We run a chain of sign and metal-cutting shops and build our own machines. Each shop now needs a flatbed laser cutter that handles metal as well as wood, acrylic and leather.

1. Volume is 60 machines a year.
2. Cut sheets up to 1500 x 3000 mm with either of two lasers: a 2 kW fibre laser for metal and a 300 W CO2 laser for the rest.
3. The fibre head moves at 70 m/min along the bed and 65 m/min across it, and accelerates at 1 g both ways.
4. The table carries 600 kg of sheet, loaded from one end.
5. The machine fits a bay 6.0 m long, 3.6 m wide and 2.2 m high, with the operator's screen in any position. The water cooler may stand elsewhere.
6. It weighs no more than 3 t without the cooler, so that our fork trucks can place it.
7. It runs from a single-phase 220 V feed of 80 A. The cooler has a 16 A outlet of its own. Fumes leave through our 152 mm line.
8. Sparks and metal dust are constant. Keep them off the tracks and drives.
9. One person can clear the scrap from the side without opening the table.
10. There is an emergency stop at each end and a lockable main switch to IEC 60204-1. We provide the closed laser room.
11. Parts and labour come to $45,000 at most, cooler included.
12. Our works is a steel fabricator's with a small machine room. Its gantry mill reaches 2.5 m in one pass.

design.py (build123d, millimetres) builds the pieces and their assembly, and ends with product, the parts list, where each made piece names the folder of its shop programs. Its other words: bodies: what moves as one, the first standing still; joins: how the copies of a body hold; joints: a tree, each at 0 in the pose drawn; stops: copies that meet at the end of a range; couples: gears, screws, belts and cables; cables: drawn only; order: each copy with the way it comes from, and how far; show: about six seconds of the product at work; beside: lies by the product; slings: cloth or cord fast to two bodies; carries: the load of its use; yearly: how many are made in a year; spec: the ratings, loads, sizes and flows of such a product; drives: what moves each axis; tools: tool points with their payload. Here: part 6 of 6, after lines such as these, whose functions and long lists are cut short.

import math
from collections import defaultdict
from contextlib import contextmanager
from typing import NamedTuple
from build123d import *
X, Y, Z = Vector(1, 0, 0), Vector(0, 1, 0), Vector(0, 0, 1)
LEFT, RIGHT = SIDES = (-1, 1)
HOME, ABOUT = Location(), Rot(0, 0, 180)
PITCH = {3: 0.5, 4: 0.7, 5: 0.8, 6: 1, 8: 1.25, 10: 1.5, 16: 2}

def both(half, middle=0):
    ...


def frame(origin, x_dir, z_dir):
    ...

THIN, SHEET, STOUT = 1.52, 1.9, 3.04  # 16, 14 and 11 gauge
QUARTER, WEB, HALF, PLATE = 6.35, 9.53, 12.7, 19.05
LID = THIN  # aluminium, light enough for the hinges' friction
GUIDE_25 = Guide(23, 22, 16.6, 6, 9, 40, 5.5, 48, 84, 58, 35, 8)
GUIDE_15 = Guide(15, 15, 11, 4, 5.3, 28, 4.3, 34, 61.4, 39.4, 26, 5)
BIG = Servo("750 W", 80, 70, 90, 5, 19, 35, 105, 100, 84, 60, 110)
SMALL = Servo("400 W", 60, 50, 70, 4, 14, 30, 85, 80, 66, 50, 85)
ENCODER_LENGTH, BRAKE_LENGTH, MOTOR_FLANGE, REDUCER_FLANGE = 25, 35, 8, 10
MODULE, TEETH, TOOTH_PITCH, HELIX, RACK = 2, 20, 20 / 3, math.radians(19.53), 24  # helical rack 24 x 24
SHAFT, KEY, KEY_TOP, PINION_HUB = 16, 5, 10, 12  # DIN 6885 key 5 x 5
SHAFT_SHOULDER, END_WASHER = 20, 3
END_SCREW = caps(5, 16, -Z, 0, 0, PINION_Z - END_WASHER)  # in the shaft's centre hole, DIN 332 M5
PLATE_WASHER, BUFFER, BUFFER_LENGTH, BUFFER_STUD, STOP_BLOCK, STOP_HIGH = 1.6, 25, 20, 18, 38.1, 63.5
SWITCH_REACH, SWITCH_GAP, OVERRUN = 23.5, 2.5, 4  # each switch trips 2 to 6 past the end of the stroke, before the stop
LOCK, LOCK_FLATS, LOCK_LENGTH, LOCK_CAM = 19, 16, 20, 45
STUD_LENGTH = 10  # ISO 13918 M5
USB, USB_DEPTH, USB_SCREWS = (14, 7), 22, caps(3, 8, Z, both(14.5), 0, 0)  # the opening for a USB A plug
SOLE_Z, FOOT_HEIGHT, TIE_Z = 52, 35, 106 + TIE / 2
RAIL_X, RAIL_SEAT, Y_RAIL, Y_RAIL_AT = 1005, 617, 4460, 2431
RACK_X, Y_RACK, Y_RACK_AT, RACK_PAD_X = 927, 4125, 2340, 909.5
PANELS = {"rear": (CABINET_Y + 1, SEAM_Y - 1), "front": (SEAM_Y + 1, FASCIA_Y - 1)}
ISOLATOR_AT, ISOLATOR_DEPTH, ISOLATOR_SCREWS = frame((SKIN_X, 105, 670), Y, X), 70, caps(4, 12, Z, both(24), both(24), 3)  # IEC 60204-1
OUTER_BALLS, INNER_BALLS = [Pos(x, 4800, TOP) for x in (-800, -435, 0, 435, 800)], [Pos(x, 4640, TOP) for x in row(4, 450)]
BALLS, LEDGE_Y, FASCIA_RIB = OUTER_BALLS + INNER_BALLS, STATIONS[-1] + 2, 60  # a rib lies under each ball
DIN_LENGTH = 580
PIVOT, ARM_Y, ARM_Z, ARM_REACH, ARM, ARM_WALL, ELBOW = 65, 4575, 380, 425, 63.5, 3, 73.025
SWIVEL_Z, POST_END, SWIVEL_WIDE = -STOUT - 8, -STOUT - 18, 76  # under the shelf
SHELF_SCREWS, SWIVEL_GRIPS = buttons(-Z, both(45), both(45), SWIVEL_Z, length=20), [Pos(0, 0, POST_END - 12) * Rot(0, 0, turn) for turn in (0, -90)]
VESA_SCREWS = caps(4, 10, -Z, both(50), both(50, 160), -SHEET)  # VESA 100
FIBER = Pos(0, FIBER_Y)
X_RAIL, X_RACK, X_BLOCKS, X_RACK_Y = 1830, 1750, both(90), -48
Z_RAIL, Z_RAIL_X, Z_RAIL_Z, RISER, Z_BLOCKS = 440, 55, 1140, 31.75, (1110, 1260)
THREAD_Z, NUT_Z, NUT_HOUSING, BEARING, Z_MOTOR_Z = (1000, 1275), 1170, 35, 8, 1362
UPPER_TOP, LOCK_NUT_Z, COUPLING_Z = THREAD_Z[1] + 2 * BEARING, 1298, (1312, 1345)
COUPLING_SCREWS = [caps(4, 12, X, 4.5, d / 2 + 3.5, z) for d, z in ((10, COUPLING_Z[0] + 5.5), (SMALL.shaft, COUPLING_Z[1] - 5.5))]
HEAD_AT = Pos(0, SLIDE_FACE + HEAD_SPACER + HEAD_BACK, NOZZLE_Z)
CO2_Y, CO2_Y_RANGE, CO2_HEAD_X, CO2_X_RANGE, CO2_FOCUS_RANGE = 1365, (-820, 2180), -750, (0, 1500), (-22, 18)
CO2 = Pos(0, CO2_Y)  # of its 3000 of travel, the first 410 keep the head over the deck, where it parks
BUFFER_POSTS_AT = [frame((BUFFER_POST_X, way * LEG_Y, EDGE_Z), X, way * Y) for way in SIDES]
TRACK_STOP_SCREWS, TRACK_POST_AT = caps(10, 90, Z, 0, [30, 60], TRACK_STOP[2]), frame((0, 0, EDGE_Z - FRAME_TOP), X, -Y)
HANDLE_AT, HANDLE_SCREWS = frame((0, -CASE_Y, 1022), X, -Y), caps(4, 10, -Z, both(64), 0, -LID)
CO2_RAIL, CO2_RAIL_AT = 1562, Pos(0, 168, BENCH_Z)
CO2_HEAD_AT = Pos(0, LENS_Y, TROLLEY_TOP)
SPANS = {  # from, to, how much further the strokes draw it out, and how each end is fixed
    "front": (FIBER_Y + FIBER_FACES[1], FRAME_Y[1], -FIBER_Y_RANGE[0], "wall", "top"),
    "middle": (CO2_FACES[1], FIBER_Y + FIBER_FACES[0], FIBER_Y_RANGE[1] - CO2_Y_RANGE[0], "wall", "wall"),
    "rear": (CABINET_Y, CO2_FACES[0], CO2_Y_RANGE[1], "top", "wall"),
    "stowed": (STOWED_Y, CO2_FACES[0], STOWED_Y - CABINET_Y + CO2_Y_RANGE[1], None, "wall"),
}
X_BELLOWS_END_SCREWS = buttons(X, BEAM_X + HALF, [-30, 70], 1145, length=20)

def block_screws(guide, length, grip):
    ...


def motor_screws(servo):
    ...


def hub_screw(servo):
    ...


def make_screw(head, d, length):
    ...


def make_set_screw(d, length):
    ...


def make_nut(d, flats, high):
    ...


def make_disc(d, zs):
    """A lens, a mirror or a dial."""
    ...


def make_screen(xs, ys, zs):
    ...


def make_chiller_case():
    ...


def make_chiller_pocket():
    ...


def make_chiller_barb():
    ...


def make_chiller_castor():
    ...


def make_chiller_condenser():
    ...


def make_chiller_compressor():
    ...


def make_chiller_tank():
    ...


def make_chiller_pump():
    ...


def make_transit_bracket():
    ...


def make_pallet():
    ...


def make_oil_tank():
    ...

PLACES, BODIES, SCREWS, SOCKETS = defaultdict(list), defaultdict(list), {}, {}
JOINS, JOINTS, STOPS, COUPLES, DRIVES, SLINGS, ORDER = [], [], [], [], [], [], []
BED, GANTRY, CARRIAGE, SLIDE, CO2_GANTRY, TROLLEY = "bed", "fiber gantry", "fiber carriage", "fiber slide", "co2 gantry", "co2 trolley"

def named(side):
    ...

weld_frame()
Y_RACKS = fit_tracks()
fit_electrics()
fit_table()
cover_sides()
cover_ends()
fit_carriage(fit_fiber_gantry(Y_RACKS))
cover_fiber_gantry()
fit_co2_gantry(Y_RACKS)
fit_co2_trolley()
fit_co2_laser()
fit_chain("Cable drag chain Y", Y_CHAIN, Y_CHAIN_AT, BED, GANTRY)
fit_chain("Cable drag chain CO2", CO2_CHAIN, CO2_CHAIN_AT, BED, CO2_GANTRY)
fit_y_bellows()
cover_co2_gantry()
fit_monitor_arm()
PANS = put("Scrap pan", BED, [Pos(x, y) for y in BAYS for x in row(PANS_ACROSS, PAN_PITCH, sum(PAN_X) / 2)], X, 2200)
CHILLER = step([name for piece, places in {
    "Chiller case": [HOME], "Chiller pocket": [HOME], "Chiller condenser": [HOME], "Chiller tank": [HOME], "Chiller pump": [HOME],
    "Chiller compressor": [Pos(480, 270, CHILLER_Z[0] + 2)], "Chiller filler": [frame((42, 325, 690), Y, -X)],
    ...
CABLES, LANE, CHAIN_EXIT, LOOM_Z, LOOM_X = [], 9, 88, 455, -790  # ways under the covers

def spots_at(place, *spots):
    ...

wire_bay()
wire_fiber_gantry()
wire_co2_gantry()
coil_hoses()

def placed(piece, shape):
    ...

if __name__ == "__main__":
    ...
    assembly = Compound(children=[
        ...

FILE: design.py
        *placed("Oil tank", make_oil_tank()),  # Oil tank
        *placed("Oil gauge", make_disc(44, (0, 20))),  # Oil gauge
        *placed("Filter collar", make_disc(60, (0, 28))),  # Filter collar
        *placed("Filter bowl", make_disc(44, (28, 175))),  # Filter bowl
        *placed("Chiller case", make_chiller_case()),  # Chiller case
        *placed("Chiller pocket", make_chiller_pocket()),  # Chiller pocket
        *placed("Chiller condenser", make_chiller_condenser()),  # Chiller condenser
        *placed("Chiller tank", make_chiller_tank()),  # Chiller tank
        *placed("Chiller pump", make_chiller_pump()),  # Chiller pump
        *placed("Chiller compressor", make_chiller_compressor()),  # Chiller compressor
        *placed("Chiller filler", make_disc(55, (0, 30))),  # Chiller filler
        *placed("Chiller gauge", make_screen(both(8), both(55), (0, 2))),  # Chiller gauge
        *placed("Chiller port", make_nut(12, 28, 12)),  # Chiller port
        *placed("Chiller barb", make_chiller_barb()),  # Chiller barb
        *placed("Chiller plug", make_disc(20, (12, 20))),  # Chiller plug
        *placed("Chiller drain", make_disc(30, (12, 36))),  # Chiller drain
        *placed("Chiller latch", make_screen(both(28), both(18), (0, 3))),  # Chiller latch
        *placed("Chiller castor", make_chiller_castor()),  # Chiller castor
        *placed("Transit bracket", make_transit_bracket()),  # Transit bracket
        *placed("Pallet", make_pallet()),  # Pallet
        *placed("Set screw M5x6", make_set_screw(5, 6)),  # Set screw M5x6
        *placed("Set screw M6x30", make_set_screw(6, 30)),  # Set screw M6x30
        *placed("Button screw M5x10", make_screw("Button", 5, 10)),  # Button screw M5x10
        *placed("Button screw M5x12", make_screw("Button", 5, 12)),  # Button screw M5x12
        *placed("Button screw M5x16", make_screw("Button", 5, 16)),  # Button screw M5x16
        *placed("Button screw M5x20", make_screw("Button", 5, 20)),  # Button screw M5x20
        *placed("Cap screw M3x8", make_screw("Cap", 3, 8)),  # Cap screw M3x8
        *placed("Cap screw M3x16", make_screw("Cap", 3, 16)),  # Cap screw M3x16
        *placed("Cap screw M4x10", make_screw("Cap", 4, 10)),  # Cap screw M4x10
        *placed("Cap screw M4x12", make_screw("Cap", 4, 12)),  # Cap screw M4x12
        *placed("Cap screw M4x16", make_screw("Cap", 4, 16)),  # Cap screw M4x16
        *placed("Cap screw M4x20", make_screw("Cap", 4, 20)),  # Cap screw M4x20
        *placed("Cap screw M4x50", make_screw("Cap", 4, 50)),  # Cap screw M4x50
        *placed("Cap screw M5x16", make_screw("Cap", 5, 16)),  # Cap screw M5x16
        *placed("Cap screw M5x20", make_screw("Cap", 5, 20)),  # Cap screw M5x20
        *placed("Cap screw M5x30", make_screw("Cap", 5, 30)),  # Cap screw M5x30
        *placed("Cap screw M6x10", make_screw("Cap", 6, 10)),  # Cap screw M6x10
        *placed("Cap screw M6x12", make_screw("Cap", 6, 12)),  # Cap screw M6x12
        *placed("Cap screw M6x16", make_screw("Cap", 6, 16)),  # Cap screw M6x16
        *placed("Cap screw M6x25", make_screw("Cap", 6, 25)),  # Cap screw M6x25
        *placed("Cap screw M6x30", make_screw("Cap", 6, 30)),  # Cap screw M6x30
        *placed("Cap screw M6x60", make_screw("Cap", 6, 60)),  # Cap screw M6x60
        *placed("Cap screw M6x75", make_screw("Cap", 6, 75)),  # Cap screw M6x75
        *placed("Cap screw M6x90", make_screw("Cap", 6, 90)),  # Cap screw M6x90
        *placed("Cap screw M8x16", make_screw("Cap", 8, 16)),  # Cap screw M8x16
        *placed("Cap screw M8x30", make_screw("Cap", 8, 30)),  # Cap screw M8x30
        *placed("Cap screw M10x30", make_screw("Cap", 10, 30)),  # Cap screw M10x30
        *placed("Cap screw M10x90", make_screw("Cap", 10, 90)),  # Cap screw M10x90
        *placed("Cap screw M16x180", make_screw("Cap", 16, 180)),  # Cap screw M16x180
        *placed("Tapping screw 4.2x9.5", make_screw("Tapping", 4.2, 9.5)),  # Tapping screw 4.2x9.5
    ])


# ---------------------------------------------------------------- product
S235, DC01, AL, AL_SECTION, C45, STAINLESS, BRASS = "mild steel S235", "steel DC01", "aluminium 6061-T6", "aluminium 6063-T6", "steel C45", "stainless steel 304", "brass C360"
DARK, GREY, WHITE, LIGHT, PURPLE, BLACK, ORANGE = (f"#{colour} paint" for colour in ("35353b", "505057", "ececee", "cfd0d2", "7a6fc8", "141416", "e0701c"))
AL_SHEET, ZINC, ANODISED, BRIGHT, PLASTIC = "aluminium 5052-H32", "zinc steel", "aluminium", "steel", "black plastic"


def made(material, finish, *pieces):
    return {piece: {"folder": piece.lower().replace(" ", "_"), "material": material, "finish": finish} for piece in pieces}


def pairs(*pieces):
    return [f"{piece} {named(side)}" for piece in pieces for side in SIDES]


def sold(name, material, finish, grams=None, **more):
    return {"bought": name, "material": material, "finish": finish, **({"grams": grams} if grams else {}), **more}


def thread(male, d, zs, place=HOME, pitch=None):
    ends = [list((place * Pos(0, 0, z)).position) for z in zs]
    return {"male": male, "d": d, "pitch": pitch or PITCH[d], "from": ends[0], "to": ends[1]}


def tapped(screws, zs):
    return [thread(False, screws.d, zs, place) for place in screws.places]


def past_slit(screws):
    """The thread of a clamp hub."""
    return tapped(screws, (-screws.spots[0][0] - 0.75, -screws.length - 1))


def servo_pieces(kind, name, grams):
    finishes = {"stator": "black paint", "rotor": BRIGHT, "encoder": PLASTIC, "brake": "black paint"}
    return {f"{kind} {part}": sold(name, "PA6-GF30" if part == "encoder" else C45, finishes[part], mass) for part, mass in zip(finishes, grams)}


def reducer_pieces(ratio, servo, grams):
    name, top = f"planetary reducer, frame {servo.square}, {ratio}:1, with clamp hub", Pos(0, 0, HALF + servo.reducer_length)
    return {
        f"Reducer {ratio} to 1 case": sold(name, AL, ANODISED, grams[0], threads=tapped(motor_screws(servo).moved(top), (-MOTOR_FLANGE, -17.4))),
        f"Reducer {ratio} to 1 output": sold(name, C45, BRIGHT, grams[1], threads=tapped(END_SCREW, (-END_WASHER - 0.5, -END_SCREW.length - 1.6))),
        f"Reducer {ratio} to 1 input": sold(name, C45, BRIGHT, grams[2], threads=past_slit(hub_screw(servo))),
    }


HUB_THREAD = [thread(False, 5, (17, KEY_TOP + 0.3), frame((0, 0, RACK + PINION_HUB / 2), Y, X))]
BALL_SCREW, HINGE, LOADER = "ball screw 1610 with flanged nut, ends machined", "torque hinge 50 x 50, 2.5 N m, plain holes for M5", "flanged ball transfer unit 25"
CAM_LOCK, SWIVEL_JOINT = "cam lock 19 x 20, cam 45", "support-arm swivel coupling with friction brake, its stops set to 210 degrees"
FIBER_SOURCE = "water-cooled fiber laser source 2 kW, 220 V 6.5 kW, with flow and temperature cut-out"
FIBER_HEAD = "autofocus fiber cutting head 3 kW with focus motor 24 V and capacitive height sensor"
CO2_TUBE, MOUNT = "twin-core CO2 laser tube 300 W, 80 x 1800, with beam combiner and anode boots", "adjustable mount with mirror 25"
CO2_HEAD = "CO2 cutting head with mirror 25 and sliding lens tube"
STOP, START = "emergency stop button 22 mm, 2 NC, 24 V", "push button 22 mm, 1 NO, 24 V"
ISOLATOR, KEY_SWITCH = "two-pole main switch 220 V 80 A, with padlock handle and terminal shrouds", "key switch 22 mm, 1 NO, 24 V"
OILER, COOLER = "guide lubricator 24 V 18 W with tank and filter", "dual-circuit water chiller, 6 kW of cooling, 220 V 2.4 kW, with thermostats, on its shipping pallet"
PANEL, DISPLAY, IDLER, LATCH = "CO2 controller's keypad 24 V", "portrait monitor 21.5 inch, 24 V 30 W, with USB hub, VESA 100 at the foot of its back", "ball-bearing idler 37 x 17 on a stud", "flush slide latch 106 x 32 with key lock"

PIECES = {
    **made(S235, DARK, "Sole plate", "Post", "Corner post", "Arm post", "Lower cross member", "Upper cross member", "Rear tie", "Tie", *pairs("Girder"),
           "Home dog", "Duct", "Duct hanger", "Duct cap", "Bay floor", "Weld block", "Track stop", "Hatch ledge", "Hatch rib",
           "Fiber foot", "Fiber foot left", "Seat tube", "Seat gusset", "Seat cap", "Leg foot", "Leg foot left", "Leg web", "Leg bar"),
    **made(S235, BRIGHT, "Rail pad", "Rail pad rear", "Rack pad", "Slat", "Slat carrier"),
    **made(S235, BLACK, "Tray bracket"),
    **made(S235, LIGHT, "Arm clevis", "Pivot block", "Arm stop", "Arm tube", "Elbow half", "Monitor post", "Keyboard shelf"),
    **made(S235, WHITE, "Switch tab"),
    **made(S235, PURPLE, "Fascia rib"),
    **made(S235, ZINC, "Bearing cap", "Switch bracket"),
    **made(DC01, ZINC, "Belt grip"),
    **made(STAINLESS, "stainless steel", "Spark plate"),
    **made("free-cutting steel 11SMnPb30", "blackened steel", "Bearing spacer", "Buffer post"),
    **made(DC01, DARK, "Bulkhead", "Hopper plate", "Track guard", "Deck", "Hatch", *(f"{panel} {which}" for panel in pairs("Side panel") for which in PANELS),
           *pairs("Hopper wall"), "Spark wall", "Duct flange", "Floor strip", "Cabinet floor",
           "Chain tray rear", "Chain tray front", "Cabinet wall", "Cabinet top", "Cabinet door", "Door tab", "Exhaust niche", "Gland plate",
           "Console shell", "Console back", *pairs("Console cheek"), "Hood shell", "Hood step", *pairs("Hood side"), "Hood cover", "Leg cover"),
    **made(DC01, PURPLE, "Skirt rear", "Skirt front", "Tray lid", "Fascia", "Fascia top", "Stop pocket",
           *pairs("End cover", "End cheek", "Seat cover"), "End cheek lipped", "Head cover"),
    **made(DC01, BLACK, *pairs("Motor hood"), "Motor cover", "Beam tray", "Trolley arm", "Chain bracket", "Slide arm"),
    **made(DC01, LIGHT, "Monitor stand", "Stand cheek", "Stand back"),
    **made(DC01, ORANGE, "Scrap pan"),
    **made(DC01, GREY, *pairs("Case corner"), "Case end door"),
    **made(DC01, WHITE, *pairs("Case end wall"), "Case ridge", "Leg plate", "Cover grip"),
    **made(AL_SHEET, GREY, "Case rear panel"),
    **made(AL_SHEET, WHITE, "Case rear lid", "Case front lid"),
    **made("acrylic", "#d5dbe0 plastic", "Case window"),
    **made(AL_SECTION, ANODISED, "Fiber beam", "CO2 beam"),
    **made(AL, ANODISED, "Drive plate 750 W", "Drive plate 400 W", "Jack block", "Stop block", *pairs("Beam end plate"), "Saddle", "Carriage plate", "Motor mount", "Rail riser",
           "Upper housing", "Lower housing", "Nut housing", "Slide plate", "Head spacer", "Belt spacer", "Belt clamp", "Trolley plate", "Tube saddle", "Tube clamp"),
    **made("FR4", "green", "Interlock board"),

    # Screws on the gantries that have no lock nut go in with medium thread-locker.
    **{name: {"bought": {"Cap": "ISO4762 M", "Button": "ISO7380 M", "Tapping": "TAPPING "}[kind.head] + f"{kind.d}x{kind.length}"} for name, kind in SCREWS.items()},
    **{f"Set screw {size}": {"bought": f"ISO4026 {size}"} for size in ("M5x6", "M6x30")},
    "Nut M16": {"bought": "ISO4032 M16"},
    "Thin nut M16": {"bought": "ISO4035 M16x1.5"},
    "Pivot nut": sold("all-metal lock nut M16", C45, ZINC, threads=[thread(False, 16, (0, 14.8))]),
    "Pivot washer": sold("friction washer 16.5 x 66 x 3", "acetal (POM)", PLASTIC),
    "Levelling foot": sold("levelling foot 100, M16 x 80", S235, "blackened steel", threads=[thread(True, 16, (FOOT_HEIGHT + 80, FOOT_HEIGHT))]),
    "Thin nut M6": {"bought": "ISO4035 M6"},
    "Nylon nut M5": {"bought": "ISO7040 M5"},
    "Earth nut": sold("serrated flange nut M5, class 8, zinc plated, DIN 6923", C45, ZINC, threads=[thread(False, 5, (0, 5))]),
    "Earth stud": sold("weld stud M5 x 10, ISO 13918 PT, steel 4.8, copper plated", S235, "copper", threads=[thread(True, 5, (STUD_LENGTH, 1))]),
    "Earth lug": sold("ring cable lug M5, 6 mm2", "copper", "copper"),
    "Plate washer": sold("large washer ISO7093 M6, 18 x 1.6", S235, ZINC),
    "End washer": sold("shaft end washer 5.5 x 24 x 3", C45, "blackened steel"),
    **{f"Dowel {size}": {"bought": f"ISO2338 {size}"} for size in ("5x12", "8x24")},
    "Clamp spacer": sold("spacer sleeve 6.4 x 12 x 50", AL, ANODISED),
    "Pot magnet": sold("ferrite pot magnet 16 x 5, 18 N, with M4 stud", S235, ZINC, threads=[thread(True, 4, (-8, 0))]),
    "Buffer": sold("rubber buffer 25 x 20 with stud M6 x 18", "rubber", "black rubber", 22, threads=[thread(True, 6, (-BUFFER_STUD, 0))]),
    **{piece: sold(name, BRASS, "chrome", 25, threads=[thread(True, 12, (-SWITCH_REACH, 0), pitch=1)]) for piece, name in (
        ("Proximity switch", "inductive proximity switch M12, 24 V, 4 mm on all metals"), ("Distance sensor", "optical distance sensor M12, 24 V"),
        ("Guard switch", "fail-safe inductive guard switch M12, 24 V, two monitored outputs, for wiring in series"))},
    **{piece: sold(f"rubber grommet {size}", "rubber", "black rubber", flexible=True) for piece, size in (
        ("Grommet 20", "20 x 15, 2 mm panel"), ("Grommet 40", "40 x 32, 2 mm panel"), ("Tube grommet", "20 x 15, 3 mm panel"), ("Edge trim", "strip, 2 mm panel"))},
    "Cable clip": sold("P-clip 22 mm, rubber-lined steel, M5", DC01, ZINC, 11),
    "Swivel socket": sold(SWIVEL_JOINT, AL, LIGHT, threads=[thread(False, 5, (SWIVEL_WIDE / 2, ARM / 2 + 0.2), at * frame((0, 0, 0), Y, X)) for at in SWIVEL_GRIPS]),
    "Swivel flange": sold(SWIVEL_JOINT, AL, LIGHT),
    "Hinge fixed leaf": sold(HINGE, "zinc", "black paint"),
    "Hinge moving leaf": sold(HINGE, "zinc", "black paint"),
    "Flush pull": sold(LATCH, "ABS", PLASTIC),
    "Latch bolt": sold(LATCH, "ABS", PLASTIC),
    "Lid handle": sold("bow handle 128, M4", STAINLESS, "chrome", threads=tapped(HANDLE_SCREWS, (-LID, -11.4))),
    "Hatch pull": sold(f"{LATCH}, grip 5", "ABS", PLASTIC),
    "Hatch bolt": sold(f"{LATCH}, grip 5", "ABS", PLASTIC),
    "Lock barrel": sold(CAM_LOCK, "zinc", "chrome", threads=[thread(True, LOCK, (-LOCK_LENGTH, 0), pitch=1)]),
    "Lock cam": sold(CAM_LOCK, "zinc", ZINC),
    "Barrel nut": sold(CAM_LOCK, S235, ZINC, threads=[thread(False, LOCK, (0, 3), pitch=1)]),
    "Bulkhead fitting": sold("bulkhead push-in fitting M16, 8 mm", BRASS, "chrome", threads=[thread(True, 16, (-16, 0), pitch=1.5)]),
    "Hose fitting": sold("bulkhead hose fitting M20, bore 12", BRASS, "chrome", threads=[thread(True, 20, (-16, 0), pitch=1.5)]),
    "Hose fitting nut": sold("lock nut M20 x 1.5", BRASS, "chrome", threads=[thread(False, 20, (0, 8), pitch=1.5)]),
    "Room socket": sold("panel socket M12, eight poles, 24 V, with mounting thread M16 x 1.5", BRASS, "chrome", 30, threads=[thread(True, 16, (-16, 0), pitch=1.5)]),
    "Conduit gland": sold("conduit gland M50", "PA6", PLASTIC, threads=[thread(True, 50, (-14, 0), pitch=1.5)]),
    "Gland nut": sold("gland lock nut M50", "PA6", PLASTIC, threads=[thread(False, 50, (0, 8), pitch=1.5)]),
    "Stop button body": sold(STOP, "PA6", "yellow plastic", threads=[thread(True, 22, (-13, 0), pitch=1.5)]),
    "Stop button head": sold(STOP, "PA6", "red plastic"),
    "Start button body": sold(START, "PA6", "chrome", threads=[thread(True, 22, (-13, 0), pitch=1.5)]),
    "Start button head": sold(START, "PA6", "green plastic"),
    "Button nut": sold("panel nut M22", "PA6", PLASTIC, threads=[thread(False, 22, (0, 6), pitch=1.5)]),
    "Ball cup": sold(LOADER, DC01, ZINC, 110),
    "Loading ball": sold(LOADER, "bearing steel 100Cr6", "chrome"),

    # The Y rails and racks come in lengths that are butted; each run is drawn as one piece
    **{f"{axis} rail": sold(f"profile rail size {size}, {length} long", "hardened shaft steel", BRIGHT)
       for axis, size, length in (("Y", 25, Y_RAIL), ("X", 25, X_RAIL), ("Z", 15, Z_RAIL), ("CO2", 15, CO2_RAIL))},
    **{f"Guide block {size}": sold(f"ball guide block size {size}, with wipers", "bearing steel 100Cr6", BRIGHT, grams, threads=tapped(block_screws(guide, 0, 0), (0, -guide.thread_depth)))
       for size, guide, grams in ((25, GUIDE_25, 510), (15, GUIDE_15, 180))},
    **{f"{axis} rack": sold(f"ground helical rack, module 2, {length} long", "hardened shaft steel", BRIGHT) for axis, length in (("Y", Y_RACK), ("X", X_RACK))},
    "Pinion": sold("hardened helical pinion, module 2, 20 teeth", "case-hardening steel 16MnCr5", BRIGHT, threads=HUB_THREAD),
    "Pulley": sold("timing pulley HTD 5M, 24 teeth", AL, ANODISED, threads=HUB_THREAD),
    "Idler": sold(IDLER, AL, ANODISED),
    "Idler stud": sold(IDLER, C45, BRIGHT, threads=[thread(True, 8, (-10, 0))]),
    "Timing belt": sold("timing belt HTD 5M x 15", "rubber", "black rubber"),
    **servo_pieces("Servo 750 W", "AC servo motor 220 V 750 W, 2.39 N m, 3000 rpm, with 17-bit encoder", (1750, 850, 150)),
    **servo_pieces("Servo 400 W", "AC servo motor 220 V 400 W, 1.27 N m, 3000 rpm, with 17-bit encoder", (830, 380, 90)),
    **servo_pieces("Braked servo", "AC servo motor 220 V 400 W, 1.27 N m, 3000 rpm, with 17-bit encoder and 24 V brake", (830, 380, 90, 500)),
    **reducer_pieces(5, BIG, (1100, 1350, 200)),
    **reducer_pieces(10, SMALL, (520, 480, 140)),
    **reducer_pieces(3, SMALL, (520, 480, 140)),
    "Ball screw": sold(BALL_SCREW, "hardened shaft steel", BRIGHT, threads=[thread(True, 12, (THREAD_Z[1] + 36, UPPER_TOP + 2), pitch=1)]),
    "Ball nut": sold(BALL_SCREW, "bearing steel 100Cr6", BRIGHT),
    **{f"Bearing 7001 {ring} ring": sold("angular-contact ball bearing 7001, 12 x 28 x 8", "bearing steel 100Cr6", BRIGHT) for ring in ("inner", "outer")},
    **{f"Bearing 6000 {ring} ring": {"bought": "BEARING 6000"} for ring in ("inner", "outer")},
    "Lock nut": sold("bearing lock nut M12 x 1", C45, "blackened steel", threads=[thread(False, 12, (0, 8), pitch=1)]),
    "Coupling": sold("servo coupling 32 x 33 with clamp hubs, bores 10 and 14, 10 N m", AL, ANODISED, threads=[hole for screws in COUPLING_SCREWS for hole in past_slit(screws)]),
    **{f"Pleated bellows {which}": sold("pleated way cover, flame-proof, 75 to 3300 long, with sliding PVC stiffeners", "fabric", "black fabric") for which in (*SPANS, "front left")},
    **{f"Pleated bellows beam {named(side)}": sold("pleated beam cover, flame-proof, 45 to 1690 long", "fabric", "black fabric", threads=tapped(X_BELLOWS_END_SCREWS.on(side), (-HALF, -HALF - 8)))
       for side in SIDES},
    **{f"Cable drag chain {which}": sold("cable drag chain with crossbars that open", "PA6", PLASTIC, flexible=True) for which in ("Y", "CO2", "X", "Z", "air")},

    "Fiber head": sold(FIBER_HEAD, AL, "black paint", 3300),
    "Focus lens cell": sold(FIBER_HEAD, AL, ANODISED),
    **{glass: sold(FIBER_HEAD, "glass", "clear") for glass in ("Focus lens", "Collimating lens", "Protective window")},
    "Window drawer": sold(FIBER_HEAD, AL, ANODISED),
    "Ceramic ring": sold(FIBER_HEAD, "ceramic", "white plastic"),
    "Fiber nozzle": sold(FIBER_HEAD, "copper", "copper"),
    "Fiber plug": sold(FIBER_HEAD, STAINLESS, "chrome"),
    "Tube glass": sold(CO2_TUBE, "glass", "clear"),
    "Tube cap": sold(CO2_TUBE, AL, ANODISED),
    "Anode boot": sold(CO2_TUBE, "silicone", "red rubber"),
    "Tube liner": sold("self-adhesive rubber strip 25 x 2.5", "rubber", "black rubber", flexible=True),
    "Beam combiner": sold(CO2_TUBE, AL, "black paint", 1400),
    "Mirror mount": sold(MOUNT, AL, "black paint"),
    "Mirror": sold(MOUNT, "copper", "gold"),
    "Head mirror": sold(CO2_HEAD, "copper", "gold"),
    "CO2 head": sold(CO2_HEAD, AL, "black paint", threads=[thread(False, 5, (15, 12.1), frame((0, 0, -138), X, Y))]),
    "Lens tube": sold(CO2_HEAD, AL, ANODISED),
    "CO2 lens": sold(CO2_HEAD, "glass", "yellow plastic"),
    "Lens thumb screw": sold(CO2_HEAD, BRASS, "brass", threads=[thread(True, 5, (12, 20))]),

    "High-voltage supply": sold("CO2 tube supply 220 V 900 W, 40 kV 30 mA", AL, ANODISED, 3200),
    "Fiber source": sold(FIBER_SOURCE, AL, "light grey paint", 55000),
    "Source barb": sold(FIBER_SOURCE, BRASS, "brass"),
    "Flow switch": sold("water flow switch 24 V, 2 l/min, push-in 8 mm", "PA6", PLASTIC, 90),
    "Servo driver": sold("servo driver 220 V 750 W, 5 A, 15 A peak", "PC-ABS", "dark grey plastic", 1400),
    "Computer": sold("industrial computer with motion card and height controller, 24 V 60 W", AL, "black paint", 3500),
    "CO2 controller": sold("DSP laser controller 24 V 20 W", AL, "black paint", 700),
    "Power supply": sold("enclosed power supply 220 V to 24 V, 14.6 A", AL, ANODISED, 900),
    "Gas valves": sold("assist gas valve block 24 V 15 W", AL, ANODISED, 1500),
    "Fan": sold("fan 120 x 38, 24 V 6 W", "PBT-GF30", PLASTIC, 260),
    "Fan filter": sold("finger guard 120 with filter mat", "ABS", PLASTIC),
    "DIN rail": sold(f"DIN rail 35 x 7.5, {DIN_LENGTH} long", "galvanised steel DX51D", ZINC),
    "Terminal blocks": sold("rail distribution blocks 125 A, with earth terminal", "PA6", "grey plastic", 250),
    "Isolator body": sold(ISOLATOR, "PA6", "grey plastic", 300, threads=tapped(ISOLATOR_SCREWS, (-3 - SHEET, -13.4))),
    "Isolator plate": sold(ISOLATOR, "PA6", "yellow plastic"),
    "Isolator handle": sold(ISOLATOR, "PA6", "red plastic"),
    "Key switch body": sold(KEY_SWITCH, "PA6", "chrome", threads=[thread(True, 22, (-13, 0), pitch=1.5)]),
    "Key switch head": sold(KEY_SWITCH, "PA6", PLASTIC),
    "USB socket": sold("panel socket USB A 5 V, two M3", "PVC", PLASTIC, threads=tapped(USB_SCREWS, (-SHEET, -9))),
    "Main breaker": sold("circuit breaker with residual-current trip, 220 V 80 A", "PA6", "white plastic", 480),
    "Drive breaker": sold("two-pole circuit breaker 220 V 25 A, curve C", "PA6", "white plastic", 240),
    "Branch breaker": sold("two-pole circuit breaker 220 V 16 A", "PA6", "white plastic", 240),
    "Source breaker": sold("two-pole circuit breaker 220 V 40 A", "PA6", "white plastic", 240),
    "Fuse terminals": sold("seven rail terminals with fuses 24 V 6.3 A", "PA6", "grey plastic", 130),
    "Drive contactor": sold("contactor 220 V 63 A, coil 24 V", "PA6", "dark grey plastic", 400),
    "Laser contactor": sold("contactor 220 V 63 A, coil 24 V", "PA6", "dark grey plastic", 400),
    "Safety relay": sold("two-channel safety relay 24 V, with instant and 0.5 s delayed contacts", "PA6", "yellow plastic", 180),
    "Room relay": sold("two-channel safety relay 24 V, with monitored manual start", "PA6", "yellow plastic", 180),
    "Board spacer": sold("spacer sleeve 3.2 x 6 x 8", BRASS, "brass"),
    "Keypad": sold(PANEL, "ABS", "light grey plastic", 420),
    "Keypad screen": sold(PANEL, "glass", "#20262c plastic"),
    "Monitor": sold(DISPLAY, "ABS", "#cfd0d2 plastic", 4800, threads=tapped(VESA_SCREWS, (-SHEET, -11.4))),
    "Monitor screen": sold(DISPLAY, "glass", PLASTIC),
    "Oil pump": sold(OILER, "ABS", "#1f5fc0 plastic", 1300),
    "Oil tank": sold(OILER, "PC", "clear"),
    "Oil gauge": sold(OILER, STAINLESS, "white plastic", 60),
    "Filter collar": sold(OILER, "ABS", "#f07820 plastic"),
    "Filter bowl": sold(OILER, "PC", "clear", 120),
    "Chiller case": sold(COOLER, DC01, "#f0f0ee paint"),
    "Chiller pocket": sold(COOLER, "ABS", PLASTIC),
    "Chiller condenser": sold(COOLER, AL, "black paint", 6000),
    "Chiller tank": sold(COOLER, "HDPE", "white plastic"),
    "Chiller pump": sold(COOLER, AL, "black paint", 5000),
    "Chiller compressor": sold(COOLER, DC01, "black paint", 11000),
    "Chiller filler": sold(COOLER, STAINLESS, "chrome", 60),
    "Chiller gauge": sold(COOLER, "PC", "#7fae4a plastic"),
    "Chiller port": sold(COOLER, STAINLESS, "chrome"),
    "Chiller barb": sold(COOLER, BRASS, "brass"),
    "Chiller plug": sold(COOLER, STAINLESS, "chrome"),
    "Chiller drain": sold(COOLER, "PP", PLASTIC),
    "Chiller latch": sold(COOLER, "ABS", PLASTIC),
    "Chiller castor": sold(COOLER, "PA6", "light grey plastic", 200),
    "Transit bracket": sold(COOLER, "galvanised steel DX51D", ZINC),
    "Pallet": sold(COOLER, "plywood", "pine"),
}
PIECES["Buffer post"]["threads"] = [thread(True, 8, (-12, -3))]
PIECES["Leg foot"]["threads"], PIECES["Leg foot left"]["threads"], PIECES["Track stop"]["threads"] = (
    [thread(False, 8, (0, -14.5), at) for at in places] for places in (BUFFER_POSTS_AT, [ABOUT * at for at in BUFFER_POSTS_AT], [TRACK_POST_AT]))

LENS_TUBE_AT = CO2 * Pos(CO2_HEAD_X, 0) * CO2_HEAD_AT
CO2_NOZZLE, AIR_IN, AIR_OUT = (list(spot) for spot in spots_at(LENS_TUBE_AT, (0, 0, -228), (-28, 0, -193), (0, 0, -226)))

product = {
    "name": "Flatbed laser cutter 1500 x 3000 with a fiber gantry and a CO2 gantry",
    "yearly": 60,
    "pieces": PIECES,
    "bodies": dict(BODIES),
    "joins": JOINS,
    "joints": JOINTS,
    "stops": STOPS,
    "couples": COUPLES,
    "drives": DRIVES,
    "slings": SLINGS,
    # 220 V, 80 A (75 with everything at its rating): conduit > isolator > main breaker > terminal blocks. Earth wires go to screws of their own in the bay's floor
    #     and on each gantry, and on to the hatch, the cabinet's door, both tube lids and both end doors.
    # 220 V, 2 x 25 A: drive contactor > drive breakers > seven servo drivers (5 A, 15 A peak). Drivers 1 to 4 (fiber Y left, Y right, X, Z; 20 A) obey the computer,
    #     drivers 5 to 7 (CO2 Y left, Y right, X; 15 A) the CO2 controller. Each motor has a power cable (8) and an encoder cable (6) through the drag chains.
    # 220 V, 40 A: laser contactor > source breaker > fiber source (30 A).
    # 220 V, 16 A: laser contactor > branch breaker 1 > two high-voltage supplies on the CO2 beam (4 A each; 40 kV to strike, 30 mA to each core and back).
    # 24 V, 14.6 A: branch breaker 2 > power supply > a fuse each for computer with monitor, CO2 controller with keypad, safety relay, interlock board, two fans, oil pump.
    # The computer reads the five fiber limit switches, and works the gas valves and the head's focus motor and height sensor (6).
    # The CO2 controller reads its three home switches, and fires the supplies through the flow switch. It shares the left distance sensor with the computer, and both brake by it.
    # The safety relay feeds the room relay, which closes the laser contactor and which only the button outside the laser room can start.
    #     That button's first press restarts the safety relay, and its second the room relay. It has a separate contact for each, so that the start buttons inside can't start the room relay.
    # The safety relay takes both start buttons, both stop buttons, the room's door switch, the four guard switches of lids and end doors, and the right distance sensor, which opens 150 before the gantries meet.
    #     It drops the laser contactor and has both controllers brake at once, and drops the drive contactor 0.5 s later.
    # The interlock board lifts the Z brake (0.4 A) for driver 4, and enables both lasers while the room relay and the key switch are closed.
    # Water: three pairs of fittings lead to the fiber source (4.5 kW), the CO2 tube (1.5 kW) and the fiber head. The hoses from the chiller to them lie coiled on it, as delivered.
    "cables": CABLES,
    "order": ORDER,
    "tools": [{"on": "Fiber nozzle-1", "at": list((FIBER * HEAD_AT).position), "payload_kg": 0},
              {"on": "Lens tube-1", "at": CO2_NOZZLE, "payload_kg": 0}],
    "beside": PANS + CHILLER,  # the pans lie loose under the bed, and the chiller is a machine of its own
    "carries": [{"on": [name for name in BODIES[BED] if name.startswith("Slat-")], "newtons": 5900},
                {"on": [f"Loading ball-{k + 1}" for k in range(len(OUTER_BALLS), len(BALLS))], "newtons": 2950}, {"on": ["Hatch-1"], "newtons": 1000}],
    "spec": {"grams": 2565000, "volts": 220,  # 2500 kg, and an estimated 65 kg for the chiller on its pallet
             "flows": [{"of": "air", "bar": 2, "in": AIR_IN, "out": AIR_OUT, "bore": 2}]},
    "show": [
        {"move": {"fiber y": -300, "fiber x": -600, "fiber z": -145, "co2 y": 150, "co2 x": 200}, "seconds": 1.2},
        {"move": {"fiber x": 600, "fiber focus": -5, "co2 x": 1300}, "seconds": 1.7},
        {"move": {"fiber y": -850, "co2 y": 550}, "seconds": 1},
        {"move": {"fiber x": -600, "co2 x": 200}, "seconds": 1.7},
        {"move": {"fiber y": -300, "co2 y": 150}, "seconds": 1},
        {"move": {"fiber y": 0, "fiber x": 0, "fiber z": 0, "fiber focus": 0, "co2 y": 0, "co2 x": 0}, "seconds": 1.2},
    ],
}
